We've got a charity that runs fitting camps for farm workers who have lost the left hand below the elbow. They want a passive prosthetic arm with a jointed hand that the wearer poses with the other hand, so there's nothing to charge. They'll take 50 kits a year and fit each one to its wearer in the village, with a kettle and ordinary hand tools. The first limb to fit is about 180 mm long, 82 mm across near the elbow and 34 mm near its end. It shrinks during the day, so the wearer must be able to take up at least 3 mm, one-handed.

It has to carry an 8 kg bucket at a walk, by a straight 25 mm handle. It must also support 8 kg lying on the level hand, even at the little finger's edge, and hold a full half-litre bottle 65 mm across. A short 30 N push on the tip of a finger or the thumb mustn't break anything. The hand should come off and go on one-handed, and turn to at least ten positions that hold firmly. A brush against the release mustn't drop the bucket. Keep it under 1 kg, and no more than 490 mm from the elbow end to the fingertips. Expect mud, sweat, washing and 45 °C days.

I'd like to build it for about 600 euros, with no more than 5,000 euros of tooling in the first year. We're a general prototype and small-batch shop: machining, sheet work, welding, several kinds of printing, small moulds, assembly. Outside firms do our castings, injection moulding, coating, springs and sewing.

The designer's answer:

## What the bucket does to the arm

At a walk I multiply the weight by 1.33.

- Bucket: 8 × 9.81 × 1.33 = 104 N on the fingers.
- Limb attachment: about 0.8 kg of arm hangs there too, so (8 + 0.8) × 9.81 × 1.33 = 115 N.
- Level hand: 80 N, 60 mm out from the palm's base, gives 4.8 N m there. At the little finger, 41.4 mm off centre, it also twists the wrist with 3.3 N m.
- Tip push: 30 N, 86 mm from the middle knuckle, gives 2.6 N m.

## Choices that shape the arm

| Question | Chosen | Rejected, and why |
|---|---|---|
| Fit | Shell that softens in hot water, plus a movable panel | Laminated shell: needs a workshop as well as a cast for each wearer |
| Hanging on | Liner with a ratchet pin | Strap alone: at a friction of 0.4, 115 N needs about 290 N of squeeze all day |
| Wrist turn | Sprung key in a toothed socket | Friction on a 17 mm stem: 3.3 N m / 8.5 mm = 390 N, or nearly 2 kN of clamping at 0.2 |
| Bucket grip | Fingertips that lock as hooks | Friction alone: the middle finger needs 1.07 N m even with three sharing, and the joint holds 0.7 |
| Hand pieces | Printed nylon | Injection moulding: the hand has 14 different nylon pieces, and 5,000 euros can't buy a tool for each |

## A shell that follows the limb

The socket is PETG with an 8 mm wall, printed about 65% full to save weight, as is the panel. On a 45 °C day a closed car gets about 25 °C hotter still, so some 70 °C. PLA, soft at 60 to 65 °C, would sag there; PETG softens at about 80 °C. The fitter heats it in water above that and bends its two wings over the elbow to stop it turning. A wall this thick stays hot long enough to burn skin, so it's shaped over a plaster copy of the limb in its liner, never on the limb. That adds a cast to each fitting, and the plaster goes in the kit, with insulated gloves for the fitter's hands. The collar stays out of the water, because the locks need its shape.

A panel lies in a window at the front and floats on the strap, so it has no guide in the shell for reshaping to jam. It moves 7 mm: 3.5 to meet the liner and 3.5 more to follow the limb. The strap's free end has a finger ring and presses on to hook tape, so one hand can set it anywhere.

The silicone liner carries a steel pin with five teeth at 2 mm pitch. A sprung shuttle in the collar drops behind them. The first tooth catches 8 mm short of home, so a swollen limb still locks. At 115 N the shuttle bears on about 4.3 mm² of tooth, which is 27 MPa and easy for stainless.

## One wrist for turning and release

Turning and release share one housing. A second unit of the same 43 mm height would bring the arm to 484 mm and leave only 6 mm of the length allowance.

A 16.9 mm stem under the palm enters a 17 mm acetal bore. A cross slide with a keyhole springs into its groove. The keyhole's edge has two steps:

- Pressed 1.1 mm, at about 12 N, the hand lifts 2.9 mm and turns, still held by the upper lip.
- Only 2.25 mm, at about 18 N, together with a pull frees it.

Bare, the button would stand 7 mm out of the wrist, and a hard knock under load could free the hand. So the housing stands out round it, 2 mm past its face, and the cap closes the top. A straight edge or a handle laid across the guard stops on its rim, at the nearest 0.5 mm short of the button, and a fingertip goes in through an opening of 20 by 15 mm. So does a peg or a tool's end. Two of the housing's six screws go down through the guard, which adds about 8 g.

An O-ring drags on the stem. I estimate 8 N against the hand's 2.7 N of weight, so a brush on the button doesn't let an empty hand slip out.

A square key pushes up into three overlaid squares in the stem's end, which gives twelve positions. Two squares would give eight, too few. The stem's groove is the thin place, a tube 12 mm outside and 9 inside. If the whole level-hand moment reached it, the stress would be 80 × 74 / 116 mm³ = 51 MPa, low for stainless.

The housing is acetal because the stem can run in it without bushes, and aluminium would weigh almost twice as much.

## Fingers that stay where they're put

Each joint is a tongue in a fork. A screwed pin squeezes two polyurethane washers through a pair of disc springs: 195 N × 0.5 × 3.6 mm × 2 faces = 0.7 N m. That holds 7.7 N at the middle fingertip, 91 mm from its knuckle. The springs keep most of the pressure as the washers wear, and a 2 mm key resets it.

A thumb push bends its root sideways, so that tongue is 11 mm wide: 30 N × 81 mm / 242 mm³ = 10 MPa. At the middle knuckle the same push gives about 13 MPa. Pushed sideways, the middle finger's 7.5 mm tongue sees 30 N × 86 mm / 122 mm³ = 21 MPa, and more at its washer seats. The nylon's strength is 48 MPa at room temperature.

## A hook that can't unroll

In the index, middle and ring tips a sprung bolt drops behind a tooth on the base segment. The fingers differ in length, so they lock at 102, 110 and 98 degrees. This puts the handle's centre 108.6 to 108.9 mm from the palm's base in all three, and a straight handle rests on each.

I size it for two fingers. At the middle one the handle presses with 55 N, 29 mm from the joint: 1.6 N m. The tooth's flank, 9.65 mm from the pivot, takes 166 N over 6.5 × 1.7 mm, or 15 MPa. The little finger is too short to close round the handle and carries nothing.

## Pieces for fifty arms

| Pieces | Material | Process | What it asks of the shape |
|---|---|---|---|
| Socket, panel | PETG | Filament printing | Socket stands on its collar |
| Liner | Silicone | Moulded over its pin | Parts along the hem |
| Palm, cover, links, mount, digits, lock body | PA12 | Nylon powder printing | Pivot holes reamed |
| Wrist body, cap | Acetal | Turned, then milled | Round outside, but for the button's guard |
| Stem, pivot pins, liner pin | Stainless 303 | Turned | Broached sockets in stem and pivot pins |
| Shuttle, spring plate | Stainless 304 | Laser cut; shuttle bent | One bend |
| Lock slide | Aluminium 6061 | Milled, anodised | Worked from both faces |
| Wrist key | Brass | Milled | Square on a flat foot |
| Hook bolts | Aluminium 6061 | Sawn from flat bar, milled | Constant section |
| Strap, finger pads | Coated webbing, NBR | Cut flat | Strap set warm |
| Coil springs | Stainless 304 | Coiled | |

Only the liner needs moulds, one for each size. Screws, inserts, thin nuts, disc springs, shims, washers, O-ring, dowel, tapes and the liner's knitted sock are bought. There are no motors, cables or hoses.

## Building it and reaching the screws

Panel, strap and pin lock go into the socket first. The wrist is built as a unit and screwed over the lock with six M3 screws, which also traps the shuttle's dowel.

The knuckles stand too close for a key to reach every pivot. So each finger is built on its own link, and the link goes into the palm with one screw. To reset an inner knuckle, undo that screw and draw the finger out. To clean the pin lock, take off the wrist and punch the dowel up from below.

## Check against the brief

| Target | Verdict |
|---|---|
| First limb: 180 mm long, 82 and 34 mm across | Met: the liner's inside is 181 mm deep, and 82 and 34 mm across there; other limbs need liners and moulds in other sizes, which aren't drawn yet |
| 8 kg bucket at a walk, 25 mm handle | To be tested: 15 MPa on the tooth, but I estimate peaks near 35 MPa in corners, against 48; what the nylon bears step after step at 45 °C must be worked out, and the corners eased if it's less |
| 8 kg on the level hand, also at its edge | To be tested |
| 65 mm bottle, half a litre | To be tested: it depends on friction |
| 30 N push on a tip | To be tested: 10 to 21 MPa nominal, with an estimated peak near 38 MPa at the thumb's pin hole; the finger's sideways peak is still to be worked out, and its tongue widened if that's too high |
| Take up 3 mm, one-handed | Travel met: 3.5 mm after contact; pulling the strap one-handed is to be tested |
| Ten wrist positions that hold firmly | Twelve positions: met; their hold at 3.3 N m is to be tested |
| Hand on and off one-handed | To be tested: it clicks in without the button, but to remove it the same hand must reach into the guard, press with 18 N and pull |
| A brush doesn't drop the bucket | To be tested: the guard stands 2 mm past the button, and the hand stays caught until the button is pressed 2.25 mm, but a hard knock from something as narrow as a fingertip could still free it |
| Under 1 kg | Not shown yet: I estimate 910 g, with socket and panel about 65% full; solid, they'd bring it to about 1,070 g; to be weighed, and the shell lightened if it's over |
| At most 490 mm | Met: 441 mm |
| Fitting with a kettle and hand tools | To be tested in a trial fitting; PETG needs water kept above 80 °C, and the copy of the limb also takes plaster |
| Mud, sweat, washing | To be tested; wrist and lock drain |
| 45 °C days | To be tested: a closed car at 45 + 25 = 70 °C is 10 °C short of softening PETG, but about where it bends under load; it's to be tested there and for creep |
| 600 euros, 5,000 of tooling | Not costed: pieces, labour and each liner mould must be priced before release. Moulds for the liner alone, printed hand pieces and bought joint hardware serve it |

I see three weak spots, and all are open. In a closed car PETG is just 10 °C short of softening and may already bend under load, and where the sun falls on it through the glass it could still soften. So the wearer is told to keep the arm covered there, and the shell must be tested in a parked car and under load. If it sags, it needs a plastic that softens nearer to boiling. A peg or a tool's end knocked hard into the guard could still free the hand under load: the button needs a second catch, unless the charity agrees that such a knock is no brush, which it hasn't yet. And friction falls as the washers wear, about 3% for each 0.01 mm by my estimate, so the joints need resetting; a wear test must show how often.

Every open line in the table holds up delivery of the kits, first of all the shell's test and the one-handed release through the guard.

design.py (build123d, millimetres) builds the pieces and their assembly, and ends with product, the parts list, where each made piece names the folder of its shop programs. Its other words: bodies: what moves as one, the first standing still; joins: how the copies of a body hold; joints: a tree, each at 0 in the pose drawn; after: joints that move first; holds_by: the pair that keeps a setting, or hand, or load; loose: taken away before the rest moves; flexible: thin and springy; stops: copies that meet at the end of a range; followers: pushed along until they touch; springs: their two ends; order: each copy with the way it comes from, and how far; show: about six seconds of the product at work; stands: false if it is held, hung or bolted down; mounted: what a wall, door or bench holds; comes_out: pulls right out; slings: cloth or cord fast to two bodies; in_place: wound, tied or threaded where it sits; carries: the load of its use; yearly: how many are made in a year; spec: the ratings, loads, sizes and flows of such a product; turn: leaves its place by turning; aside: pushed off its place meanwhile; drives: what moves each axis; tools: tool points with their payload. Part 1 of 3:

FILE: design.py
"""A passive below-elbow prosthesis with a strap-adjusted socket, a push-button wrist and a friction-jointed left hand."""
import functools
import math
from collections import namedtuple

from build123d import *


# ---- Fasteners: every screw has a nylon locking patch
M3, M3_CLEAR, M3_HEAD, M3_HEAD_HIGH, M3_COUNTERBORE, M3_PITCH = 3, 3.4, 5.5, 3, 6.3, 0.5  # ISO 4762
INSERT_D, INSERT_SHORT, INSERT_LONG, INSERT_SPARE = 4, 4, 6, 1.5  # M3 heat-set inserts
M4, M4_CLEAR, M4_HEAD, M4_HEAD_HIGH, M4_COUNTERBORE, M4_PITCH = 4, 4.5, 7, 4, 8, 0.7  # ISO 4762
M3_BUTTON, M3_BUTTON_HIGH = 5.7, 1.65  # ISO 7380
WASHER_D, WASHER_BORE, WASHER_THICK = 9, 3.2, 0.8  # ISO 7093 M3
NUT_FLATS, NUT_THICK = 7, 2  # ISO 4035 M4
LEAD_IN, DRILL_POINT = 0.4, 0.3  # a 118 degree point is 0.3 diameters long

# ---- Socket: z = 0 is the collar's face
COLLAR_Z = 338  # above the liner's hem
SOCKET_ROWS = [(35.5, 0), (35.5, -22), (36.2, -50), (38.3, -78), (41.2, -106), (43.6, -128), (48.4, -156), (54.3, -184), (59, -204), (60, -220)]  # radius, z
SOCKET_WALL = 8
COLLAR_BORE, COLLAR_LONG = 49.4, 24
BORE_ROWS = [(COLLAR_BORE / 2, -COLLAR_LONG), *[(r - SOCKET_WALL, z) for r, z in SOCKET_ROWS[2:]]]
RIM = [(-64, -178), (-54.5, -185), (-48.5, -195), (-40, -206), (-29, -214), (-12, -218), (15, -215), (40, -205), (64, -196)]  # y, z
WINDOW_Y, WINDOW_R = -2, 18
WINDOW = [(WINDOW_Y, -31), (-28, -28.5), (-60, -12), (-60, -148), (-36, -125.5), (WINDOW_Y, -126)]  # y, z
VENT_D, WING_HOLE_D, VENT_TAPER, VENT_BEVEL, RIM_EDGE_R = 15, 26, 0.4, 0.6, 1.5
FRONT_VENTS = [(-16, -148.5, VENT_D), (9.5, -151, VENT_D), (33.5, -158, VENT_D), (-28.5, -166, VENT_D), (-4, -167, VENT_D), (18, -174, VENT_D),
               (53, -142, 14), (56, -167, 14), (-62, -146, 14), (-61, -166, 14),
               (79, -135, 10), (78, -154, 13), (77, -172, 10), (-82, -172, 10), (66, -21, 9),
               (62, -192, WING_HOLE_D), (-62, -192, WING_HOLE_D)]  # angle from the front, z, diameter
BACK_VENTS = [(-30, 10, 52, 3), (-41, 10, 52, 4), (-58, VENT_D, 40, 4), (-76, VENT_D, 40, 3),
              (-139, VENT_D, 28, 6), (-157, VENT_D, 28, 5), (-175, VENT_D, 28, 6)]  # z, diameter, angle between, count
SIDE_GUIDE_ANGLE, SIDE_GUIDE_Z, SIDE_GUIDE_LEAN = 15, -107, 4
SIDE_GUIDE_OUT, SIDE_GUIDE_THICK, SIDE_GUIDE_WIDE, SIDE_GUIDE_HIGH = 48.3, 11, 18, 38
SIDE_TUNNEL = [(35, -91.5), (43.7, -91.5), (45.4, -122), (38, -122)]  # radius, z
GUIDE_EDGE_R = 2.5

# ---- Panel: heights as on the socket, about an axis of its own. It floats on the strap, so it follows whatever shape the socket is given
PANEL_Y, PANEL_TRAVEL, PANEL_SNUG = -7, 7, 3.5  # it meets the liner at PANEL_SNUG
PANEL_SIDE = WINDOW_Y - PANEL_TRAVEL - PANEL_Y
PANEL_ROWS = [(33, -28), (35.2, -55), (37.4, -82), (38, -105), (38, -127)]  # radius, z
PAD_ROWS = [(33.5, -28), (29.9, -57), (32.2, -82), (35, -105), (39, -127)]  # its inside, about the socket's axis while the strap is slack
PANEL_EDGE_R = 1  # of the panel and of its window, which close on the liner
PANEL_TOP = [(-46, -31), (-28, -32.3), (-19, -35.5), (-12, -42), (-5.7, -54), (PANEL_SIDE, -70)]  # its edges from the side: y, z
PANEL_BOTTOM = [(PANEL_SIDE, -99), (-5.7, -108), (-12, -115.5), (-20, -120), (-29, -122.5), (-46, -124)]
GUIDE_WIDE, GUIDE_HIGH, GUIDE_Z, GUIDE_OUT, GUIDE_THICK = 26.5, 41, -75.5, 44, 13
TUNNEL_TOP, TUNNEL_BOTTOM = -76, -92

# ---- Strap and its closure: in the socket's coordinates
STRAP_WIDE, STRAP_THICK, STRAP_Z, STRAP_TILT = 11.5, 2, -84, 15
STRAP_FRONT_R, STRAP_SIDE_R, STRAP_BACK_R, STRAP_BACK_Y = 37.6, 41.3, 36.5, 9  # inside radii
STRAP_FRONT = PANEL_Y - STRAP_FRONT_R - STRAP_THICK / 2
# The free end is pulled by a finger ring and pressed on to hook tape: it holds at any point of the 15 mm that shut the panel,
# with 25 x 30 mm or more engaged, which is under 7 N/cm2 at a pull of 50 N. Two screws at the tape's far end take that pull,
# and one at its near end keeps it down when the strap is peeled off
TAPE_WIDE, TAPE_THICK, TAPE_Z = 25, 1, -107
HOOK_ANGLES, LOOP_ANGLES = (24, 128), (42, 100)  # from +x, about the middle of the back's arc
TAPE_SCREWS, TAPE_SCREW_LONG = [(119, 6.5), (119, -6.5), (33, -7.5)], 6  # angle, height over the tape's middle
FIXED_END, STRAP_SCREW_ANGLE, STRAP_SCREW_LONG = 130, 142, 8
TAIL_R, TAIL_START, TAIL_WIDE, RING_OUT, RING_D = STRAP_BACK_R + 2 * TAPE_THICK, 40, 26, 18, 17
ANCHOR_HIGH, ANCHOR_Y = 27, 23  # the pad under the tape and the fixed end

# ---- Liner: z = 0 is the lowest point of its hem
LINER_ROWS = [(45.6, -2), (43.4, 22), (41.3, 37), (38, 58), (34.7, 79), (31.9, 101), (29.3, 122), (24.2, 163), (20.3, 179), (10.6, 189), (0, 191)]  # radius, z
LINER_WALL, SOCK_THICK, SOCK_HOLE_D = 2.5, 0.5, 9.6  # a knitted sock, bonded on with silicone adhesive, is part of the wall and doesn't stretch along the limb
CUSHION_FROM, CUSHION = 163, [(17, 173), (9, 179.5), (0, 181)]  # the inside of the thick end: radius, z
HEM = [(-60, 1), (-45, 1.5), (-35, 5), (-25, 2), (-13, 9), (-4, 8), (8, 6.5), (19, 3.5), (28, 0), (35, 7.5), (45, 5.5), (60, 5)]  # x, z
LINER_TRAVEL = 130  # until the pin's cone seats in the lock, with 1 mm of room round the liner

# ---- Liner pin: its disc is moulded in under the sock's closed end. Heights as on the liner
DISC_D, DISC_Z, DISC_THICK, DISC_HOLES, DISC_HOLE_D, DISC_PCD = 24, 184, 1.5, 4, 3.5, 17  # the silicone keys through the holes
PIN_BOSS_D, PIN_BOSS_TOP, LINER_PIN_D, PIN_TIP_D, PIN_TIP_LONG = 10, 191.2, 7, 3, 2
TEETH, TOOTH_PITCH, TOOTH_DEEP, TOOTH_CREST, TOOTH_ROOT = 5, 2, 0.8, 0.3, 0.7  # the first clicks 8 mm short of home: a limb 13 mm more in girth
TOOTH_PLAY = 0.8  # at home the last tooth stands over the tunnel's roof, against which its ramp lifts the shuttle

# ---- Pin lock in the collar: z = 0 is the collar's face, and x runs out along the shuttle to its button on the socket's back.
# The pin ratchets in past the sprung shuttle, which holds it at any tooth
LOCK_ANGLE, LOCK_PLAY, LOCK_TOP = 120, 0.25, -5.1  # between two of the collar's inserts, and under the wrist's spigot
LOCK_SEAT_Z, LOCK_SEAT_WIDE, LOCK_BOTTOM = -17, 2, -22  # the body lies on a 45 degree ledge, and its underside is a funnel for the pin
LOCK_POCKET_D, LOCK_POCKET_Y, LOCK_POCKET_DEEP, LOCK_DRAIN_D = 43, 10.5, 10, 2.5
SHUTTLE_WIDE, SHUTTLE_THICK, SHUTTLE_Z, SHUTTLE_TRAVEL, SHUTTLE_BITE = 16, 2, -14.3, 2, 0.3  # its spring keeps it SHUTTLE_BITE into the pin's way
SHUTTLE_TAIL, SHUTTLE_END, SHUTTLE_HIGH, SHUTTLE_BEND_R, SHUTTLE_CORNER_R = -9.5, 34.4, 10.5, 2, 2  # the bent end is the button, flush in the collar
SHUTTLE_HOLE_D, SHUTTLE_LEAD = 8.5, 1.6
SHUTTLE_HOLE_X = SHUTTLE_HOLE_D / 2 - (LINER_PIN_D / 2 - TOOTH_DEEP - SHUTTLE_BITE)
DOWEL_D, DOWEL_LONG, DOWEL_X = 3, 12, 21  # keeps the shuttle in, and is trapped under the spigot
PUNCH_D, PUNCH_X = 2, 20.6  # a hole under the dowel, to drive it out when the lock is cleaned
LOCK_SPRING_ROOM = 2  # the spring's bore runs on past the shuttle's tail, so that the free spring clears the collar's rib
BUTTON_ROOM, BUTTON_SLOT = 1, 4.5  # round the button in its pocket, and the height of the shuttle's way through the collar
LOCK_KEY_WIDE = 5  # a rib in the collar clocks the body and seats the spring
LINER_HOME = LINER_TRAVEL - COLLAR_Z
TOOTH_FACES = [SHUTTLE_Z + SHUTTLE_THICK + TOOTH_PLAY - LINER_HOME + k * TOOTH_PITCH for k in range(TEETH)]
PIN_TIP = TOOTH_FACES[-1] + TOOTH_CREST + PIN_TIP_LONG
SHUTTLE_HOME = SHUTTLE_BITE + TOOTH_DEEP * (TOOTH_PLAY + SHUTTLE_THICK - SHUTTLE_LEAD - TOOTH_ROOT) / (TOOTH_PITCH - TOOTH_CREST - TOOTH_ROOT)  # on the last ramp
SHUTTLE_SLOT = (DOWEL_X + LOCK_PLAY / 2, DOWEL_X + SHUTTLE_TRAVEL + LOCK_PLAY, DOWEL_D + LOCK_PLAY)  # first and last centre, width

# ---- Wrist: z = 0 is the collar's face
SKIRT_D, SKIRT_HIGH, SKIRT_BELLY = 70.4, 18.5, (32.8, 10)
HEAD_D, HEAD_TOP, WRIST_TOP, CAP_EDGE_R, SEAM = 52, 36, 43, 2, 0.1
SPIGOT_D, SPIGOT_NECK_D, SPIGOT_LONG = 49, 46, 5
HOLLOW_D, HOLLOW_TOP = 42, 14
CAP_PILOT_D, CAP_SEAT, PILOT_PLAY = 46, 34.3, 0.04
SKIRT_SCREWS, SKIRT_PCD, SKIRT_SEAT, SKIRT_SCREW_LONG = 6, 59, 10.4, 16
CAP_SCREW_PCD, CAP_SCREW_ANGLES, CAP_SCREW_LONG = 36, (60, 120, 240, 300), 25
BORE_D, BORE_LEAD = 17, 0.3  # the stem runs in the acetal itself, 8 mm of it above the slide and 4 below
RAMP_ANGLE = 41  # of the stem's nose, the bore's mouths and the slide's ramp, from the axis; they are wiped with PTFE grease
RAMP_RUN = 1 / math.tan(math.radians(RAMP_ANGLE))
CHANNEL_FLOOR, SLIDE_PLAY, SLIDE_TRAVEL = 29.6, 0.1, 3.5
SLIDE_THICK, SLIDE_WIDE, BUTTON_WIDE, BUTTON_HIGH, BUTTON_THICK, BUTTON_EDGE_R = 4.5, 24, 18, 12.5, 3.5, 1.2
SLIDE_TAIL, SLIDE_SHOULDER, SLIDE_CORNER_R, SLIDE_NECK_R = -11, 12, 2, 5.5
# The housing stands out round the button, 2 mm past its face, and the cap roofs it over: only a fingertip, or something as narrow, gets in
GUARD_D, GUARD_WIDE, GUARD_FOOT, GUARD_GAP, GUARD_CORNER_R = 70, 40, 1, 1, 1.5
GUARD_ROOF, GUARD_ROOF_WIDE = 3, 22  # the roof leaves the way to the skirt's screws free
# The keyhole's edge has two steps. A light press (12 N) draws the lower step out of the stem's groove: the hand lifts by TURN_LIFT and turns,
# still held by the lip. Only a full press (18 N) and a pull against the wiper ring take it off
KEYHOLE_D, KEYHOLE_LEAD, STEP_BITE, LIP_BITE, TURN_LIFT, HALF_PRESS = 19, 1.45, 1.1, 2.25, 2.9, 1.5
WIPER_BORE, WIPER_CORD, WIPER_Z, WIPER_GROOVE_D, WIPER_GROOVE_WIDE = 17, 2, 38, 20.4, 2.7  # an O-ring: keeps soil out, and its 8 N of drag hold the hand's weight
SPRING_D, SPRING_WIRE, SPRING_COILS, SPRING_FREE, SPRING_FITTED = 4.4, 0.7, 9, 14.5, 13
SPRING_SEAT, NOTCH_WIDE, NOTCH_R, SPRING_ROOM, SPRING_RELIEF = -9.3, 6.8, 1, 5, (3, 8)
SLIDE_Z, CHANNEL_TAIL = CHANNEL_FLOOR + SLIDE_PLAY, SLIDE_TAIL - SLIDE_TRAVEL - 0.3

# ---- Stem: z = 0 is the base of the palm
STEM_D, STEM_LONG, STEM_LEAD = BORE_D - 0.1, 19, 1.2  # the nose's chamfer lands inside the slide's ramp
GROOVE_D, GROOVE_TOP, GROOVE_WIDE, GROOVE_EDGE = 12, -8.9, 5.1, 0.3  # its lower flank passes the slide before the flange seats
FLANGE_D, FLANGE_PROUD, FLANGE_SUNK = 22, 0.3, 2
SHANK_D, SHANK_SQUARE, SHANK_PLAY, SHANK_TOP, SHANK_LEAD = 14, 11, 0.2, 18, 2  # the square carries the torque into the palm
STAR_SQUARE, STAR_POINTS, STAR_DEEP, STEM_BORE, STEM_BORED = 8, 12, 3.5, 9, 20  # a triple-square socket in the stem's end
STEM_SCREW_LONG, STEM_SCREW_SEAT, STEM_SCREW_Z = 10, 9.5, 11
HAND_Z = WRIST_TOP + FLANGE_PROUD
KEYHOLE_X, STEP_X = [(KEYHOLE_D - STEM_D) / 2 + bite for bite in (LIP_BITE, STEP_BITE)]
STEP_HIGH = HAND_Z + GROOVE_TOP - GROOVE_WIDE + TURN_LIFT - SLIDE_Z

# ---- Wrist key: a sprung square drive under the stem, which locks the hand's turn at every 30 degrees. It stops in the body, so it never
# pushes the hand out. Between two positions it gives way, so the hand always latches, and it snaps in at the next one
KEY_PLAY, KEY_ENTERS, KEY_SINK = 0.1, 2.6, 3
KEY_LONG, KEY_WIDE, KEY_THICK, KEY_CORNER_R, KEY_COLLAR_D, KEY_LEAD = 30, 13, 3, 3.3, 12, 0.3  # its foot slides in a pocket of the body
KEY_Z = HOLLOW_TOP + KEY_SINK
KEY_SHOULDER = HAND_Z - STEM_LONG - KEY_Z
KEY_POCKET_TOP = KEY_Z + KEY_THICK
KEY_SPRING_D, KEY_SPRING_WIRE, KEY_SPRING_COILS, KEY_SPRING_FREE, KEY_BORE, KEY_BORED = 5.4, 0.7, 8, 14, 5.7, 8.3
KEY_SPRING_FITTED = KEY_SINK + KEY_BORED
PLATE_D, PLATE_THICK, DRAIN_D, DRAIN_X = 41.6, 1, 12, 12  # under the key's spring

# ---- Palm: z = 0 is its base, the back of the hand faces -y
PALM_ROWS = [(0, -31, 26.6, -13, 13), (20, -39, 31.3, -13.3, 14.5), (40, -43.7, 33.6, -12.7, 14.5), (60, -47.4, 34.7, -11.3, 13), (81, -48.9, 34.8, -9.6, 11.5)]  # z, left, right, back, palm
PALM_CROWN, PALM_EDGE_R, PALM_BASE_R = 1.5, 7.5, 0.8
KNUCKLE_LINE = [(-52, 75.5), (-10, 79.5), (38, 79.3)]  # x, z
KNUCKLE_BEVEL, KNUCKLE_BEVEL_Y = 30, -7
RIDGE_FEET = (16, 1, -13.5, -27)  # x, from the index to the little finger
RIDGE_ROWS = [(22, 2.5, -0.3), (46, 5.5, 1.1), (80.5, 12, 3.4)]  # z, radius, height
SCALLOP_R, SCALLOP_FLOOR_R, SCALLOP_DROP, SCALLOP_Y = 10.5, 6.5, 5, -14
PALM_WALL, ROOM_BOTTOM, ROOM_TOP, ROOM_STEP = 3, 19, 68, (8.8, 45)
COVER = [(-29, 21), (7, 21), (7, 47), (-35, 47)]  # x, z
COVER_R, COVER_GAP, COVER_SEAT, BOSS_D = 4, 0.25, 5.5, 8
COVER_SCREWS = [(-23, 27), (1, 27), (1, 41), (-27, 41)]  # x, z
HAND_SCREW_LONG, HAND_SCREW_GRIP = 8, 3.5

# ---- Digits: z = 0 is the pivot, which lies along x; they close toward +y
Finger = namedtuple("Finger", "x z lean link tip widths depths spans hook")  # widths and depths at the base, the middle joint and the tip
SHORT_SPAN, SPAN, LONG_SPAN, THUMB_SPAN = 14, 16, 18, 22  # the pivot pins' lengths over all
INDEX = Finger(24.6, 88.3, 1.7, 45, 39.3, (18.4, 16.4, 12.6), (17, 16, 10.5), (LONG_SPAN, SPAN), 102)
MIDDLE = Finger(1.9, 88.5, 0, 49, 42.3, (18.2, 16.4, 12.6), (17, 16, 10.5), (LONG_SPAN, SPAN), 110)
RING = Finger(-21, 88.2, -2.3, 43.5, 35.5, (18.2, 16.4, 12.6), (17, 16, 10.5), (LONG_SPAN, SPAN), 98)
LITTLE = Finger(-41.4, 86, -5.7, 32.5, 24, (14.8, 13.4, 10.2), (16, 15.4, 10), (SHORT_SPAN, SHORT_SPAN), 0)
FINGERS = {"index": INDEX, "middle": MIDDLE, "ring": RING, "little": LITTLE}
FINGER_RANGE, FINGER_EDGE_R, FINGER_END_R, FINGER_Y, FINGER_CURL = 90, 4, 3.7, -0.5, 1
CHEEK, JOINT_GAP = 4.6, 4  # the fork's end lies CHEEK behind its pivot
CHEEK_RELIEF = [(2, -CHEEK - 1), (10, -CHEEK - 1), (10, 1.5)]  # y, z
TONGUE_WIDE, TONGUE_BACK, STOP, TONGUE_EDGE_R = 7.5, 7, 4.5, 0.8
SLOT_WIDE, ARCH_R = 8, 2.3  # the tongue's shoulder has the slot's own arch, so the stop bears across its whole width
HUB_R, HUB_GAP, HUB_WIDE = 6, 0.3, 6
MOUTH_DEEP, MOUTH_FLARE = 3.2, 4  # the bevel round the slot on the finger's back
HORN = (3.5, 2)  # the bevel across the end of a base segment: y, z
NAIL_LONG, NAIL_WIDE, NAIL_STEP, NAIL_FLOOR = 8.5, 6, 0.7, -3.1
PAD_WIDE, PAD_LONG, PAD_THICK, PAD_CORNER_R, PAD_GAP, PAD_FLOOR, PAD_FROM_END = 7, 14, 2, 3, 0.15, 5.4, 9.8  # rubber, on the four fingertips
LINK_ROOT, LINK_SCREW_Z, LINK_PLAY, LINK_WALL = 34, -29.5, 0.15, 2.5  # the pocket takes the bending, and the screw stands where little is left

# ---- Friction pivots: a screwed pin draws the fork's cheeks on to two polyurethane washers, through a pair of disc springs. Closed by 0.3 mm
# they press with 195 N, which at a friction of 0.5 holds 0.7 N m: 7.5 N at the middle fingertip, 9 N at the thumb. The pin goes in with
# medium threadlocker; a 2 mm key sets the torque, takes up wear and takes the joint apart
PIVOT_BORE, PIN_HEAD_D, PIN_HEAD_HIGH, PIN_THREAD, PIN_KEY, PIN_KEY_DEEP, PIN_PILOT = 4.1, 8, 1, 3.4, 2, 1.8, (2.05, 2.2)
BRAKE_D, BRAKE_BORE, BRAKE_THICK, BRAKE_ROOM = 10, 4.2, 0.5, 0.25  # the friction washers
CUP_D, CUP_BORE, CUP_THICK, CUP_FREE, CUP_FITTED, SHIM_THICK = 8, 4.2, 0.4, 0.6, 0.45, 0.3  # disc springs DIN 2093 A8 on a shim DIN 988
STACK, STACK_ROOM, NUT_ROOM, NUT_SLOT = SHIM_THICK + 2 * CUP_FITTED + PIN_HEAD_HIGH, 0.3, 0.2, 2.6

# ---- Hook lock: bent to its hook angle, the tip of each long finger clicks in behind a tooth on the tongue, and the three lie in line on a
# 25 mm handle. Any two carry 8 kg at a walk. The knob in the tip's flank draws the bolt back
CATCH_R, CATCH_LAND, HOOK_OVER = 10.5, 22, 5  # the tooth's radius, the degrees of its crest, and the degrees from the click to the stop
CATCH_BITE, CATCH_ROOT_R, CATCH_RUN_OUT = 1.7, 2.5, 25  # the flank's height, the round groove at its foot, and the slope of the groove's far side
CATCH_FRONT = 7  # the palm side of a toothed tongue, on which the hooked tip stops
BOLT_WIDE, BOLT_THICK, BOLT_EDGE_R, BOLT_TAIL, BOLT_BEVEL, BOLT_PLAY, BOLT_TRAVEL = 6.5, 5, 0.8, 22, 20, 0.2, 3
KNOB_Z, KNOB_SCREW_LONG, SCOOP_R, SCOOP_FLOOR, SCOOP_Y = 17, 5, 12, 4.8, -3.6
BOLT_SPRING_D, BOLT_SPRING_WIRE, BOLT_SPRING_COILS, BOLT_SPRING_FREE, BOLT_SPRING_FITTED = 3.2, 0.4, 12, 13, 10
BOLT_NOSE = 8  # at rest, with the knob at the end of its slot
BOLT_SHOULDER = BOLT_NOSE + CATCH_BITE  # the nose is half as thick as the bolt; locked, the shoulder lies on the tooth's crest

# ---- Thumb: it stands out toward the palm's side. Its base swings out and across the palm; its tip is turned to close toward the fingers
THUMB_AT, THUMB_LEAN, THUMB_TILT, THUMB_ROLL, THUMB_TWIST = (35.7, 24, 36.9), 12.3, 25, 40, 85
THUMB_LINK, THUMB_BASE_RANGE, THUMB_TIP_RANGE, THUMB_EDGE_R = 49.5, 75, 70, 5
# A push on the tip bends the root sideways, so the root is wider toward the palm, with a thicker tongue: 10 MPa at 30 N
THUMB_CRANK, THUMB_HUB_WIDE, THUMB_ROOT_R, THUMB_ROOT_DEEP = 2.9, 11, 1.2, 1.9
THUMB_BASE_ROWS = [(-CHEEK, 22.6, 16.6, -0.3, 0), (17, 19.6, 17, 0, 1.8), (THUMB_LINK - 11.8, 16.6, 16, 0, THUMB_CRANK)]  # z, width, depth, y, x
THUMB_TIP_ROWS = [(-7.5, 16.4, 16.6, -0.3), (9, 16.4, 16.6, -0.3), (21, 15.4, 14.2, -1.3), (31.5, 12, 10.2, -3.8)]
THUMB_NECK, THUMB_END_R = (13.8, 14.4), 4.7
THUMB_ROOF, THUMB_CUFF = [(-12, -7.5), (-0.8, 0), (12, -7.5)], [(-12, 0.6), (3.5, -7.3), (12, 6.5)]  # the pointed ends at the tip joint: across, z; the fork's mouth cuts into the cuff
MOUNT_ROWS = [(2, 12.5, 27, 4, 15), (17, 13, 37.3, 4, 22.5)]  # z, left, right, back, palm
MOUNT_EDGE_R, MOUNT_TOP, MOUNT_TOP_Y = 4.5, (20.4, 17), 1
MOUNT_WEB, MOUNT_WEB_DEEP, MOUNT_WEB_R = [(27, 5.5), (38, 23), (37.6, 28.5), (32.6, 32.5), (30.5, 20)], 1.5, 0.8  # x, z: the sunk face between the palm and the mount's rim
MOUNT_SEAT, MOUNT_SCREWS = 11, [(18.5, 12), (25, 21)]
MOUNT_REBATE = [(12, 1.7), (10.8, 9), (12, 16.2), (15, 25), (20, 33.5), (29, 42)]  # x, z


# ---- Places
def finger_place(finger):
    return Pos(finger.x, 0, finger.z) * Rot(0, finger.lean, 0)


THUMB_PLACE = Pos(THUMB_AT) * Rot(0, THUMB_LEAN, 0) * Rot(-THUMB_TILT, 0, 0) * Rot(0, 0, THUMB_ROLL)
THUMB_JOINT = Pos(THUMB_CRANK, 0, THUMB_LINK) * Rot(0, 0, THUMB_TWIST)


def polar(radius, angle):
    return radius * math.cos(math.radians(angle)), radius * math.sin(math.radians(angle))


SKIRT_HOLES = [polar(SKIRT_PCD / 2, 30 + k * 360 / SKIRT_SCREWS) for k in range(SKIRT_SCREWS)]
CAP_HOLES = [polar(CAP_SCREW_PCD / 2, angle) for angle in CAP_SCREW_ANGLES]


def facing_palm(x, y, z):
    """A plane on the palm's side of the hand, looking out of it."""
    return Plane((x, y, z), x_dir=(1, 0, 0), z_dir=(0, 1, 0))


def radial(angle, z, y=0):
    """A plane on an upright axis that looks outward, so many degrees from the front toward +x."""
    across, forward = polar(1, angle)
    return Plane((0, y, z), x_dir=(across, forward, 0), z_dir=(forward, -across, 0))


def strap_height(y):
    """The strap's middle line falls from front to back."""
    return STRAP_Z - math.tan(math.radians(STRAP_TILT)) * (y - STRAP_FRONT)


def finger_pad_place(finger):
    return Location(facing_palm(0, PAD_FLOOR, finger.tip - PAD_FROM_END))


STRAP_SCREW_Z = strap_height(STRAP_BACK_Y + polar(STRAP_BACK_R + STRAP_THICK / 2, STRAP_SCREW_ANGLE)[1])
STRAP_FIXING = radial(90 + STRAP_SCREW_ANGLE, STRAP_SCREW_Z, STRAP_BACK_Y).offset(STRAP_BACK_R).location
TAPE_FIXINGS = [radial(90 + angle, TAPE_Z + high, STRAP_BACK_Y).offset(STRAP_BACK_R).location for angle, high in TAPE_SCREWS]
LOCK_PLACE = Rot(0, 0, LOCK_ANGLE)
LOCK_SPRING_X, LOCK_SPRING_Z = SHUTTLE_TAIL - SPRING_FITTED, SHUTTLE_Z + SHUTTLE_THICK / 2
RING_FACE = radial(90 + LOOP_ANGLES[1], TAPE_Z, STRAP_BACK_Y).offset(TAIL_R)  # the pull tab leaves the socket along this tangent


# ---- Socket, panel, strap and liner
def turned_core(rows):
    """The solid inside a wall that flows through rows of radius and z."""
    with BuildPart() as core:
        with BuildSketch(Plane.XZ):
            with BuildLine():
                Spline(*rows)
                Polyline(rows[-1], (0, rows[-1][1]), (0, rows[0][1]), rows[0])
            make_face()
        revolve(axis=Axis.Z)
    return core.part


def side_guide():
    """A bridge on the socket's side, with the strap's tunnel under it."""
    with BuildPart() as guide:
        with Locations(Pos(SIDE_GUIDE_OUT - SIDE_GUIDE_THICK / 2, 0, SIDE_GUIDE_Z) * Rot(0, -SIDE_GUIDE_LEAN, 0)):
            Box(SIDE_GUIDE_THICK, SIDE_GUIDE_WIDE, SIDE_GUIDE_HIGH)
        fillet(guide.edges(), GUIDE_EDGE_R)
        with BuildSketch(Plane.XZ.rotated((0, 0, -90))):
            Polygon(*SIDE_TUNNEL[::-1], align=None)
        revolve(axis=Axis.Z, revolution_arc=180, mode=Mode.SUBTRACT)
    return guide.part


def back_band(radius, thick, high, first, last):
    """A level band on the socket's back, between two angles"""
    with BuildPart() as band:
        with BuildSketch(Plane((0, STRAP_BACK_Y, TAPE_Z), x_dir=polar(1, first), z_dir=polar(1, first - 90))):
            with Locations((radius, 0)):
                Rectangle(thick, high, align=(Align.MIN, Align.CENTER))
        revolve(axis=Axis((0, STRAP_BACK_Y, 0), (0, 0, 1)), revolution_arc=last - first)
    return band.part


def anchor_pad():
    """A pad on the back for the strap's two ends"""
    inside = Rot(0, 0, -90) * turned_core([(r - SOCKET_WALL / 2, z) for r, z in SOCKET_ROWS])
    with BuildPart() as pad:
        with BuildSketch(Plane.XY.offset(TAPE_Z)):
            with Locations((0, STRAP_BACK_Y)):
                Circle(STRAP_BACK_R)
            split(bisect_by=facing_palm(0, ANCHOR_Y, 0))
        extrude(amount=ANCHOR_HIGH / 2, both=True)
        add(inside, mode=Mode.SUBTRACT)
    return pad.part


def lock_key(top, bottom, play=0):
    """The rib in the collar's bore, or with play its notch in the lock's body"""
    with BuildPart() as key:
        with Locations((LOCK_SPRING_X + play, 0, top)):
            Box(2 * LOCK_SEAT_WIDE, LOCK_KEY_WIDE + 2 * play, top - bottom, align=(Align.MAX, Align.CENTER, Align.MAX))
    return key.part


def button_room():
    """The shuttle's way through the collar, and the pocket in which its button lies flush"""
    wide, floor = SHUTTLE_WIDE + 2 * BUTTON_ROOM, SHUTTLE_Z - BUTTON_ROOM
    with BuildPart() as room:
        with Locations((0, 0, floor)):
            Box(SHUTTLE_END, wide, BUTTON_SLOT, align=(Align.MIN, Align.CENTER, Align.MIN))
        with Locations((SHUTTLE_END - SHUTTLE_THICK - SHUTTLE_TRAVEL - LEAD_IN, 0, floor)):
            Box(SOCKET_WALL, wide, SHUTTLE_HIGH + 2 * BUTTON_ROOM, align=(Align.MIN, Align.CENTER, Align.MIN))
    return room.part


def radius_at(rows, z):
    """The radius and the slope of a wall at that height."""
    (r0, z0), (r1, z1) = next(pair for pair in zip(rows, rows[1:]) if pair[1][1] <= z)
    return r0 + (r1 - r0) * (z - z0) / (z1 - z0), math.atan2(r1 - r0, z0 - z1)


def vent(angle, z, diameter):
    """A hole square to the socket's skin. It narrows inward, which keeps the webs strong, and both its edges are bevelled, except the inner one near the collar."""
    skin, slope = radius_at(SOCKET_ROWS, z)
    outer, inner = diameter / 2, diameter / 2 - VENT_TAPER
    top, bottom = -VENT_BEVEL - outer ** 2 / (2 * skin), VENT_BEVEL - (skin - radius_at(BORE_ROWS, z)[0]) * math.cos(slope)
    inside = [(inner, bottom), (inner + 1.5, bottom - 3.5)] if z < -2 * COLLAR_LONG else [(inner, -2 * SOCKET_WALL)]
    with BuildPart() as hole:
        with BuildSketch(Plane.XZ):
            Polygon((0, top + 5), (0, inside[-1][1]), *inside[::-1], (outer, top), (outer + 3, top + 5), align=None)
        revolve(axis=Axis.Z)
    return radial(angle, z).offset(skin).location * Rot(-math.degrees(slope), 0, 0) * hole.part


def make_socket():
    vents = FRONT_VENTS + [(180 + (k - (count - 1) / 2) * pitch, z, d) for z, d, pitch, count in BACK_VENTS for k in range(count)]
    guide, pad, reach = side_guide(), anchor_pad(), SOCKET_ROWS[-1][0] + 5
    key, button = LOCK_PLACE * lock_key(LOCK_TOP - 1, LOCK_SEAT_Z - 2 * LOCK_SEAT_WIDE), LOCK_PLACE * button_room()
    bore, ledge = COLLAR_BORE / 2, COLLAR_BORE / 2 - LOCK_SEAT_WIDE
    tape_seat = back_band(STRAP_BACK_R, SOCKET_WALL, ANCHOR_HIGH + 1, HOOK_ANGLES[0] - 1, FIXED_END)
    with BuildPart() as socket:
        with BuildSketch(Plane.XZ):
            with BuildLine():
                Spline(*SOCKET_ROWS)
                Line(SOCKET_ROWS[-1], BORE_ROWS[-1])
                Spline(*BORE_ROWS)
                Polyline(BORE_ROWS[0], (ledge, LOCK_SEAT_Z - 2 * LOCK_SEAT_WIDE), (ledge, LOCK_SEAT_Z - LOCK_SEAT_WIDE), (bore, LOCK_SEAT_Z),
                         (bore, -LEAD_IN), (bore + LEAD_IN, 0), SOCKET_ROWS[0])
            make_face()
        revolve(axis=Axis.Z)
        # Elbow rim: an arch in front and behind leaves a wing at each side
        with BuildSketch(Plane.YZ):
            with BuildLine():
                Spline(*RIM)
                Polyline(RIM[-1], (RIM[-1][0], SOCKET_ROWS[-1][1] - 5), (RIM[0][0], SOCKET_ROWS[-1][1] - 5), RIM[0])
            make_face()
        extrude(amount=reach, both=True, mode=Mode.SUBTRACT)
        # Window for the panel
        with BuildSketch(Plane.YZ) as window:
            Polygon(*WINDOW, align=None)
            fillet(window.vertices().filter_by(lambda v: v.X > WINDOW[2][0] + 1), WINDOW_R)
        extrude(amount=reach, both=True, mode=Mode.SUBTRACT)
        fillet(socket.edges(Select.LAST), PANEL_EDGE_R)
        with Locations(Rot(0, 0, SIDE_GUIDE_ANGLE), Rot(0, 0, 180 - SIDE_GUIDE_ANGLE)):
            add(guide)
        add(tape_seat, mode=Mode.SUBTRACT)
        add(pad)
        fillet(socket.faces().filter_by(GeomType.EXTRUSION).edges(), RIM_EDGE_R)
        add([vent(*place) for place in vents], mode=Mode.SUBTRACT)
        # The lock's key and button, and holes for the inserts of wrist, strap and hook tape
        add(key)
        add(button, mode=Mode.SUBTRACT)
        with Locations(*SKIRT_HOLES, STRAP_FIXING):
            Hole(INSERT_D / 2, INSERT_LONG + INSERT_SPARE)
        with Locations(*TAPE_FIXINGS):
            Hole(INSERT_D / 2, INSERT_SHORT + INSERT_SPARE)
    return socket.part


def panel_guide():
    """The block on the panel's face, with the strap's tunnel through it."""
    with BuildPart() as guide:
        with Locations((0, GUIDE_THICK / 2 - GUIDE_OUT, GUIDE_Z)):
            Box(GUIDE_WIDE, GUIDE_THICK, GUIDE_HIGH)
        fillet(guide.edges(), GUIDE_EDGE_R)
        with BuildSketch(Plane.XY.offset(TUNNEL_BOTTOM)):
            Circle(STRAP_FRONT_R + STRAP_THICK + 0.6)
        extrude(amount=TUNNEL_TOP - TUNNEL_BOTTOM, mode=Mode.SUBTRACT)
    return guide.part


def make_panel():
    guide, outside, inside = panel_guide(), turned_core(PANEL_ROWS), Pos(0, -PANEL_Y, 0) * turned_core(PAD_ROWS)
    with BuildPart() as panel:
        with BuildSketch(Plane.YZ):
            with BuildLine():
                Spline(*PANEL_TOP)
                Line(PANEL_TOP[-1], PANEL_BOTTOM[0])
                Spline(*PANEL_BOTTOM)
                Line(PANEL_BOTTOM[-1], PANEL_TOP[0])
            make_face()
        extrude(amount=GUIDE_OUT, both=True)
        add(outside, mode=Mode.INTERSECT)
        add(guide)
        add(inside, mode=Mode.SUBTRACT)
        fillet(panel.faces().filter_by(GeomType.REVOLUTION).edges().filter_by(lambda e: e.center().Y > GUIDE_THICK - GUIDE_OUT or abs(e.center().Z - GUIDE_Z) > GUIDE_HIGH / 2 + 1), PANEL_EDGE_R)
    return panel.part


def strap_arcs():
    """The strap's five bends, from its fixed end round the front to its free end: centre y, inside radius, first and last angle from +x."""
    front = math.degrees(math.asin((STRAP_SIDE_R - STRAP_FRONT_R) / -PANEL_Y))
    back = math.degrees(math.asin((STRAP_SIDE_R - STRAP_BACK_R) / STRAP_BACK_Y))
    tail = math.degrees(math.asin((STRAP_SIDE_R - TAIL_R) / STRAP_BACK_Y))
    return [(STRAP_BACK_Y, STRAP_BACK_R, FIXED_END, 180 - back), (0, STRAP_SIDE_R, 180 - back, 180 + front),
            (PANEL_Y, STRAP_FRONT_R, 180 + front, 360 - front), (0, STRAP_SIDE_R, 360 - front, 360 + tail),
            (STRAP_BACK_Y, TAIL_R, 360 + tail, 360 + LOOP_ANGLES[1])]


def make_strap():
    middle = Plane((0, STRAP_FRONT, STRAP_Z), x_dir=(1, 0, 0), z_dir=(0, *polar(1, 90 - STRAP_TILT)))
    half, tail = STRAP_WIDE / 2 * math.cos(math.radians(STRAP_TILT)), back_band(TAIL_R, STRAP_THICK, TAIL_WIDE, TAIL_START, LOOP_ANGLES[1])
    with BuildPart() as strap:
        with BuildSketch(Plane.XY.offset(STRAP_Z + STRAP_WIDE)):
            with BuildLine():
                faces = [[CenterArc((0, y), r + out, first, last - first) for y, r, first, last in strap_arcs()] for out in (0, STRAP_THICK)]
                for arcs in faces:
                    for arc, following in zip(arcs, arcs[1:]):
                        Line(arc @ 1, following @ 0)
                Line(faces[0][0] @ 0, faces[1][0] @ 0)
                Line(faces[0][-1] @ 1, faces[1][-1] @ 1)
            make_face()
        extrude(amount=4 * STRAP_WIDE, dir=(0, 0, -1))
        split(bisect_by=middle.offset(half), keep=Keep.BOTTOM)
        split(bisect_by=middle.offset(-half), keep=Keep.TOP)
        # The free end is wide for the loop tape and ends in a finger ring; the fixed end has a hole for its screw
        add(tail)
        with BuildSketch(RING_FACE):
            Rectangle(RING_OUT, TAIL_WIDE, align=(Align.MIN, Align.CENTER))
            with Locations((RING_OUT, 0)):
                Circle(TAIL_WIDE / 2)
                Circle(RING_D / 2, mode=Mode.SUBTRACT)
        extrude(amount=STRAP_THICK)
        with Locations(STRAP_FIXING):
            Cylinder(M3_CLEAR / 2, 2 * STRAP_THICK + 1, mode=Mode.SUBTRACT)
    return strap.part


def liner_form(wall=0, cushion=False):
    """The solid inside the liner's skin, or so far under it, before the hem is trimmed. With its cushion it is the limb."""
    with BuildLine():
        skin = Spline(*LINER_ROWS, tangents=((-0.08, 1), (-1, 0)))
    rows = [skin @ (k / 24) + (skin % (k / 24)).rotate(Axis.Z, 90) * wall for k in range(25)] if wall else LINER_ROWS
    if cushion:
        rows = [row for row in rows if row.Y < CUSHION_FROM] + CUSHION
    with BuildPart() as form:
        with BuildSketch(Plane.XZ):
            with BuildLine():
                side = Spline(*rows, tangents=((-0.08, 1), (-1, 0)))
                Polyline(side @ 1, (0, (side @ 0).Y), side @ 0)
            make_face()
        revolve(axis=Axis.Z)
    return form.part


def below_hem(depth=10):
    with BuildPart() as below:
        with BuildSketch(Plane.XZ):
            with BuildLine():
                Spline(*HEM)
                Polyline(HEM[-1], (HEM[-1][0], -depth), (HEM[0][0], -depth), HEM[0])
            make_face()
        extrude(amount=HEM[-1][0], both=True)
    return below.part


def make_liner_pin():
    """In the liner's coordinates: disc, seating cone and ratchet teeth"""
    disc, boss, crest, root = DISC_D / 2, PIN_BOSS_D / 2, LINER_PIN_D / 2, LINER_PIN_D / 2 - TOOTH_DEEP
    teeth = [corner for z in TOOTH_FACES for corner in ((crest, z - TOOTH_PITCH + TOOTH_CREST), (root, z - TOOTH_ROOT), (root, z), (crest, z))]
    with BuildPart() as pin:
        with BuildSketch(Plane.XZ):
            Polygon((0, DISC_Z), (disc, DISC_Z), (disc, DISC_Z + DISC_THICK), (boss, DISC_Z + DISC_THICK), (boss, PIN_BOSS_TOP), (crest, PIN_BOSS_TOP + boss - crest),
                    *teeth, (crest, PIN_TIP - PIN_TIP_LONG), (PIN_TIP_D / 2, PIN_TIP), (0, PIN_TIP), align=None)
        revolve(axis=Axis.Z)
        with Locations((0, 0, DISC_Z + DISC_THICK)):
            with PolarLocations(DISC_PCD / 2, DISC_HOLES):
                Hole(DISC_HOLE_D / 2, DISC_THICK)
    return pin.part


def make_liner():
    outside, inside, below, pin = liner_form(SOCK_THICK), liner_form(LINER_WALL, cushion=True), below_hem(), make_liner_pin()
    with BuildPart() as liner:
        add(outside)
        add(below, mode=Mode.SUBTRACT)
        add(inside, mode=Mode.SUBTRACT)
        add(pin, mode=Mode.SUBTRACT)
    return liner.part


def make_liner_sock():
    outside, inside, below = liner_form(), liner_form(SOCK_THICK), below_hem()
    with BuildPart() as sock:
        add(outside)
        add(below, mode=Mode.SUBTRACT)
        add(inside, mode=Mode.SUBTRACT)
        with Locations((0, 0, PIN_BOSS_TOP)):
            Hole(SOCK_HOLE_D / 2, PIN_BOSS_TOP - DISC_Z)
    return sock.part


# ---- Pin lock
def make_lock_body():
    rim, bore, boss = COLLAR_BORE / 2 - LOCK_PLAY, LINER_PIN_D / 2 + LOCK_PLAY, PIN_BOSS_D / 2
    seat, cone, notch = LOCK_SEAT_Z - LOCK_PLAY, LINER_HOME + PIN_BOSS_TOP, lock_key(LOCK_TOP, LOCK_BOTTOM, LOCK_PLAY)
    with BuildPart() as body:
        with BuildSketch(Plane.XZ):
            Polygon((bore, LOCK_TOP), (bore, cone + boss - bore), (boss, cone), (rim - LOCK_SEAT_WIDE, LOCK_BOTTOM), (rim - LOCK_SEAT_WIDE, seat - LOCK_SEAT_WIDE),
                    (rim, seat), (rim, LOCK_TOP), align=None)
        revolve(axis=Axis.Z)
        add(notch, mode=Mode.SUBTRACT)
        # The shuttle's tunnel, the spring's bore and the dowel's hole
        with Locations((SHUTTLE_TAIL - SHUTTLE_TRAVEL, 0, SHUTTLE_Z)):
            Box(COLLAR_BORE, SHUTTLE_WIDE + 2 * LOCK_PLAY, SHUTTLE_THICK + 2 * LOCK_PLAY, align=(Align.MIN, Align.CENTER, Align.MIN), mode=Mode.SUBTRACT)
        with Locations(Plane.YZ.offset(SHUTTLE_TAIL + LOCK_SPRING_ROOM) * Pos(0, LOCK_SPRING_Z)):
            Cylinder(SPRING_D / 2 + LOCK_PLAY, rim, align=(Align.CENTER, Align.CENTER, Align.MAX), mode=Mode.SUBTRACT)
        with Locations((DOWEL_X, 0, LOCK_TOP)):
            Hole(DOWEL_D / 2, DOWEL_LONG)
        with Locations((PUNCH_X, 0, LOCK_TOP)):
            Hole(PUNCH_D / 2)
        # A drained pocket on each side of the tunnel
        with BuildSketch(Plane.XY.offset(LOCK_TOP)):
            Circle(LOCK_POCKET_D / 2)
            Rectangle(LOCK_POCKET_D, 2 * LOCK_POCKET_Y, mode=Mode.SUBTRACT)
        extrude(amount=-LOCK_POCKET_DEEP, mode=Mode.SUBTRACT)
        with GridLocations(0, LOCK_POCKET_D / 2 + LOCK_POCKET_Y, 1, 2):
            Hole(LOCK_DRAIN_D / 2)
    return body.part


def make_shuttle():
    """z = 0 is its underside, and the pin's axis is at x = 0"""
    inner, (first, last, wide) = SHUTTLE_END - SHUTTLE_THICK, SHUTTLE_SLOT
    with BuildPart() as shuttle:
        with BuildSketch(Plane.XZ) as side:
            Polygon((SHUTTLE_TAIL, 0), (SHUTTLE_END, 0), (SHUTTLE_END, SHUTTLE_HIGH), (inner, SHUTTLE_HIGH), (inner, SHUTTLE_THICK), (SHUTTLE_TAIL, SHUTTLE_THICK), align=None)
            fillet(side.vertices().sort_by_distance((inner, SHUTTLE_THICK))[0], SHUTTLE_BEND_R)
            fillet(side.vertices().sort_by_distance((SHUTTLE_END, 0))[0], SHUTTLE_BEND_R + SHUTTLE_THICK)
        extrude(amount=SHUTTLE_WIDE / 2, both=True)
        fillet(shuttle.edges().filter_by(Axis.X).group_by(Axis.Z)[-1] + shuttle.edges().filter_by(Axis.Z).group_by(Axis.X)[0], SHUTTLE_CORNER_R)
        with Locations(Pos(SHUTTLE_HOLE_X, 0, 0) * Rot(180, 0, 0)):
            CounterSinkHole(SHUTTLE_HOLE_D / 2, SHUTTLE_HOLE_D / 2 + SHUTTLE_LEAD, SHUTTLE_THICK, 90)
        with BuildSketch():
            with Locations(((first + last) / 2, 0)):
                SlotCenterToCenter(last - first, wide)
        extrude(amount=SHUTTLE_THICK, mode=Mode.SUBTRACT)
    return shuttle.part

# ---- Wrist
def slide_plan(play=0, tail=SLIDE_TAIL, nose=HEAD_D):
    """The lock slide from above, or with play its channel: sloping shoulders keep it in the housing."""
    wide, narrow = SLIDE_WIDE / 2 + play, BUTTON_WIDE / 2 + play
    half = [(tail, -wide), (SLIDE_SHOULDER - play, -wide), (SLIDE_SHOULDER - play + wide - narrow, -narrow), (nose, -narrow)]
    with BuildSketch() as plan:
        Polygon(*half, *[(x, -y) for x, y in half[::-1]], align=None)
        fillet(plan.vertices().filter_by(lambda v: v.X < nose - 1 and abs(v.Y) < wide - 1), SLIDE_NECK_R)
        fillet(plan.vertices().filter_by(lambda v: abs(v.Y) > wide - 0.01), SLIDE_CORNER_R)
    return plan.sketch


def slide_channel():
    return slide_plan(SLIDE_PLAY, CHANNEL_TAIL, HEAD_D / 2 + 8)


def channel_plan():
    """The slide's channel and the spring's pocket, whose end is relieved to give a flat seat."""
    channel = slide_channel()
    with BuildSketch() as plan:
        add(channel)
        with Locations((SPRING_SEAT - SPRING_FITTED, 0)):
            Rectangle(SPRING_FITTED, SPRING_ROOM, align=(Align.MIN, Align.CENTER))
        with Locations((SPRING_SEAT - SPRING_FITTED + SPRING_RELIEF[0] / 2, 0)):
            SlotOverall(SPRING_RELIEF[1], SPRING_RELIEF[0], rotation=90)
    return plan.sketch


def key_foot(play=0):
    with BuildSketch() as foot:
        RectangleRounded(KEY_LONG + play, KEY_WIDE + play, KEY_CORNER_R)
    return foot.sketch


def guard_plan(wide):
    """The button's guard from above, rooted in the wrist's head."""
    with BuildSketch() as plan:
        Circle(GUARD_D / 2)
        Circle(HEAD_D / 2 - 1, mode=Mode.SUBTRACT)
        Rectangle(GUARD_D, wide, align=(Align.MIN, Align.CENTER), mode=Mode.INTERSECT)
    return plan.sketch


def guard_room():
    """The button's pocket in its guard. It leaves the head's round face as the button's stop, and its inner corners are relieved for the cutter."""
    head, half = HEAD_D / 2, BUTTON_WIDE / 2 + GUARD_GAP
    corner = math.sqrt(head ** 2 - half ** 2)
    with BuildSketch() as room:
        Rectangle(GUARD_D, 2 * half, align=(Align.MIN, Align.CENTER))
        Circle(head, mode=Mode.SUBTRACT)
        with Locations((corner, -BUTTON_WIDE / 2), (corner, BUTTON_WIDE / 2)):
            Circle(GUARD_CORNER_R)
    return room.sketch


def make_wrist_body():
    head, pilot, bore, hollow = HEAD_D / 2, CAP_PILOT_D / 2, BORE_D / 2, HOLLOW_D / 2
    channel, pocket = channel_plan(), key_foot(KEY_PLAY)
    guard, button, sill = guard_plan(GUARD_WIDE), guard_room(), SLIDE_Z + SLIDE_THICK - BUTTON_HIGH - GUARD_GAP
    with BuildPart() as body:
        with BuildSketch(Plane.XZ):
            with BuildLine():
                ThreePointArc((SKIRT_D / 2, 0), SKIRT_BELLY, (head, SKIRT_HIGH))
                Polyline((head, SKIRT_HIGH), (head, HEAD_TOP - LEAD_IN), (head - LEAD_IN, HEAD_TOP), (pilot + LEAD_IN, HEAD_TOP), (pilot, HEAD_TOP - LEAD_IN),
                         (pilot, CAP_SEAT), (bore + BORE_LEAD, CAP_SEAT), (bore + BORE_LEAD, CHANNEL_FLOOR), (bore, CHANNEL_FLOOR - BORE_LEAD * RAMP_RUN),
                         (bore, HOLLOW_TOP), (hollow, HOLLOW_TOP), (hollow, -SPIGOT_LONG), (SPIGOT_D / 2 - LEAD_IN, -SPIGOT_LONG),
                         (SPIGOT_D / 2, LEAD_IN - SPIGOT_LONG), (SPIGOT_NECK_D / 2, -LEAD_IN), (SPIGOT_NECK_D / 2 + LEAD_IN, 0), (SKIRT_D / 2, 0))
            make_face()
        revolve(axis=Axis.Z)
        with BuildSketch(Plane.XY.offset(GUARD_FOOT)):
            add(guard)
        extrude(amount=HEAD_TOP - GUARD_FOOT)
        with BuildSketch(Plane.XY.offset(sill)):
            add(button)
        extrude(amount=HEAD_TOP - sill, mode=Mode.SUBTRACT)
        with BuildSketch(Plane.XY.offset(CHANNEL_FLOOR)):
            add(channel)
        extrude(amount=HEAD_TOP - CHANNEL_FLOOR, mode=Mode.SUBTRACT)
        with BuildSketch(Plane.XY.offset(HOLLOW_TOP)):
            add(pocket)
        extrude(amount=KEY_POCKET_TOP - HOLLOW_TOP, mode=Mode.SUBTRACT)
        with Locations(*[(x, y, HEAD_TOP) for x, y in SKIRT_HOLES]):  # two of them go down through the guard
            CounterBoreHole(M3_CLEAR / 2, M3_COUNTERBORE / 2, HEAD_TOP - SKIRT_SEAT, HEAD_TOP)
        with Locations(*[(x, y, CAP_SEAT) for x, y in CAP_HOLES]):
            Hole(M3_CLEAR / 2, CAP_SEAT - HOLLOW_TOP)
    return body.part


def make_wrist_cap():
    head, pilot, bore, under = HEAD_D / 2, (CAP_PILOT_D - PILOT_PLAY) / 2, BORE_D / 2, HEAD_TOP + SEAM
    roof = guard_plan(GUARD_ROOF_WIDE)
    with BuildPart() as cap:
        with BuildSketch(Plane.XZ) as section:
            Polygon((bore + BORE_LEAD, CAP_SEAT), (pilot - LEAD_IN, CAP_SEAT), (pilot, CAP_SEAT + LEAD_IN), (pilot, under), (head - LEAD_IN, under), (head, under + LEAD_IN),
                    (head, WRIST_TOP), (bore + BORE_LEAD, WRIST_TOP), (bore, WRIST_TOP - BORE_LEAD * RAMP_RUN), (bore, CAP_SEAT + BORE_LEAD), align=None)
            fillet(section.vertices().group_by(Axis.Y)[-1].sort_by(Axis.X)[-1], CAP_EDGE_R)
        revolve(axis=Axis.Z)
        with BuildSketch(Plane.XY.offset(under)):
            add(roof)
        extrude(amount=GUARD_ROOF)
        with Locations((0, 0, WIPER_Z)):
            Cylinder(WIPER_GROOVE_D / 2, WIPER_GROOVE_WIDE, mode=Mode.SUBTRACT)
        with Locations(*[(x, y, CAP_SEAT) for x, y in CAP_HOLES]):
            Hole(INSERT_D / 2, INSERT_SHORT + INSERT_SPARE)
    return cap.part


def lock_slide_plan(notch=True):
    outline = slide_plan()
    with BuildSketch() as plan:
        add(outline)
        with Locations((SLIDE_TRAVEL, 0)):
            Circle(HEAD_D / 2 + BUTTON_THICK, mode=Mode.INTERSECT)
        fillet(plan.vertices().filter_by(lambda v: v.X > HEAD_D / 2), BUTTON_EDGE_R)
        if notch:
            with Locations((SPRING_SEAT, 0)):
                RectangleRounded(NOTCH_WIDE, NOTCH_WIDE, NOTCH_R, align=(Align.MAX, Align.CENTER), mode=Mode.SUBTRACT)
    return plan.sketch


def make_lock_slide():
    """z = 0 is the underside of the arm. The button's hollow face stops on the wrist's head."""
    plan = lock_slide_plan()
    with BuildPart() as slide:
        with BuildSketch(Plane.XY.offset(SLIDE_THICK)):
            add(plan)
        extrude(amount=BUTTON_HIGH, dir=(0, 0, -1))
        with Locations((SLIDE_TRAVEL, 0)):
            Cylinder(HEAD_D / 2, BUTTON_HIGH, align=(Align.CENTER, Align.CENTER, Align.MAX), mode=Mode.SUBTRACT)
        with Locations((KEYHOLE_X, 0, SLIDE_THICK)):
            CounterSinkHole(KEYHOLE_D / 2, KEYHOLE_D / 2 + KEYHOLE_LEAD, SLIDE_THICK, 2 * RAMP_ANGLE)
        with Locations((STEP_X, 0)):
            Cylinder(KEYHOLE_D / 2, STEP_HIGH, align=(Align.CENTER, Align.CENTER, Align.MIN), mode=Mode.SUBTRACT)
    return slide.part


def coil_spring(outer, wire, fitted):
    with BuildPart() as spring:
        Cylinder(outer / 2, fitted, align=(Align.CENTER, Align.CENTER, Align.MIN))
        Hole(outer / 2 - wire)
    return spring.part


def make_return_spring():
    return coil_spring(SPRING_D, SPRING_WIRE, SPRING_FITTED)


def make_key_spring():
    return coil_spring(KEY_SPRING_D, KEY_SPRING_WIRE, KEY_SPRING_FITTED)


def make_bolt_spring():
    return coil_spring(BOLT_SPRING_D, BOLT_SPRING_WIRE, BOLT_SPRING_FITTED)


def make_wrist_key():
    """z = 0 is the foot's underside. The collar stands under the stem's end, and the square enters its socket"""
    foot = key_foot()
    with BuildPart() as key:
        extrude(foot, amount=KEY_THICK)
        Cylinder(KEY_COLLAR_D / 2, KEY_SHOULDER, align=(Align.CENTER, Align.CENTER, Align.MIN))
        Box(STAR_SQUARE - KEY_PLAY, STAR_SQUARE - KEY_PLAY, KEY_SHOULDER + KEY_ENTERS, align=(Align.CENTER, Align.CENTER, Align.MIN))
        chamfer(key.edges().group_by(Axis.Z)[-1], KEY_LEAD)
        with Locations(Rot(180, 0, 0)):
            Hole(KEY_BORE / 2, KEY_BORED)
    return key.part


def make_spring_plate():
    """Seats the key's spring and the cap's screws; wash water drains through it"""
    with BuildPart() as plate:
        Cylinder(PLATE_D / 2, PLATE_THICK, align=(Align.CENTER, Align.CENTER, Align.MIN))
        with Locations(*CAP_HOLES):
            Hole(M3_CLEAR / 2)
        with PolarLocations(DRAIN_X, 2):
            Hole(DRAIN_D / 2)
    return plate.part


def star():
    """The outline of three squares, each turned by one position."""
    half = 180 / STAR_POINTS
    point, notch = STAR_SQUARE / math.sqrt(2), STAR_SQUARE / 2 / math.cos(math.radians(45 - half))
    return [polar(notch if k % 2 else point, 45 + k * half) for k in range(2 * STAR_POINTS)]


def shank_plan(play=0):
    with BuildSketch() as plan:
        Rectangle(SHANK_SQUARE + play, SHANK_SQUARE + play)
        Circle(SHANK_D / 2 + play, mode=Mode.INTERSECT)
    return plan.sketch


def make_stem():
    stem, groove, flange, shank, below = STEM_D / 2, GROOVE_D / 2, FLANGE_D / 2, SHANK_D / 2, GROOVE_TOP - GROOVE_WIDE
    bore, floor = STEM_BORE / 2, STEM_BORED - STEM_LONG
    with BuildPart() as part:
        with BuildSketch(Plane.XZ):
            Polygon((0, floor + DRILL_POINT * STEM_BORE), (bore, floor), (bore, -STEM_LONG), (stem - STEM_LEAD, -STEM_LONG), (stem, STEM_LEAD * RAMP_RUN - STEM_LONG),
                    (stem, below - GROOVE_EDGE), (stem - GROOVE_EDGE, below), (groove, below), (groove, GROOVE_TOP), (stem - LEAD_IN, GROOVE_TOP), (stem, GROOVE_TOP + LEAD_IN),
                    (stem, -FLANGE_PROUD), (flange, -FLANGE_PROUD), (flange, FLANGE_SUNK), (shank, FLANGE_SUNK), (shank, SHANK_TOP - SHANK_LEAD),
                    (shank - SHANK_LEAD, SHANK_TOP), (0, SHANK_TOP), align=None)
        revolve(axis=Axis.Z)
        with BuildSketch(Plane.XY.offset(FLANGE_SUNK)):
            Circle(FLANGE_D)
            Rectangle(SHANK_SQUARE, SHANK_SQUARE, mode=Mode.SUBTRACT)
        extrude(amount=SHANK_TOP, mode=Mode.SUBTRACT)
        with BuildSketch(Plane.XY.offset(-STEM_LONG)):
            Polygon(*star(), align=None)
        extrude(amount=STAR_DEEP, mode=Mode.SUBTRACT)
        with Locations(facing_palm(0, 0, STEM_SCREW_Z)):
            Hole(M4 / 2, SHANK_D)
    return part.part


# ---- Digits
def bar(rows, edge_r, end_r=0):
    """A segment's skin through rows of z, width, depth, y and, if it is off centre, x; end_r rounds its far end."""
    with BuildPart() as skin:
        for z, width, depth, y, *x in rows:
            with BuildSketch(Plane((sum(x), y, z))):
                RectangleRounded(width, depth, edge_r)
        loft()
        if end_r:
            fillet(skin.faces().sort_by(Axis.Z)[-1].edges(), end_r)
    return skin.part


def catch_plan(gap=0):
    """The hook's tooth as it lies behind the bolt: a crest, and a ramp that leaves the hub at a tangent"""
    crest, hub = CATCH_R + gap, HUB_R + gap
    first, last = 0 if gap else math.degrees(math.acos(CATCH_ROOT_R / CATCH_R)), 90 + CATCH_LAND
    with BuildSketch() as plan:
        with BuildLine():
            arc = CenterArc((0, 0), crest, first, last - first)
            Polyline(arc @ 1, polar(hub, last + math.degrees(math.acos(hub / crest))), (0, 0), arc @ 0)
        make_face()
    return plan.sketch


def catch_root():
    """The groove that takes the bolt's nose, and gives the tooth a radial flank with a round root"""
    with BuildSketch() as plan:
        with Locations((CATCH_ROOT_R, CATCH_R - CATCH_BITE)):
            Circle(CATCH_ROOT_R)
            with Locations(Location(), Rot(0, 0, -CATCH_RUN_OUT)):
                Rectangle(2 * CATCH_ROOT_R, HUB_R, align=(Align.CENTER, Align.MIN))
    return plan.sketch
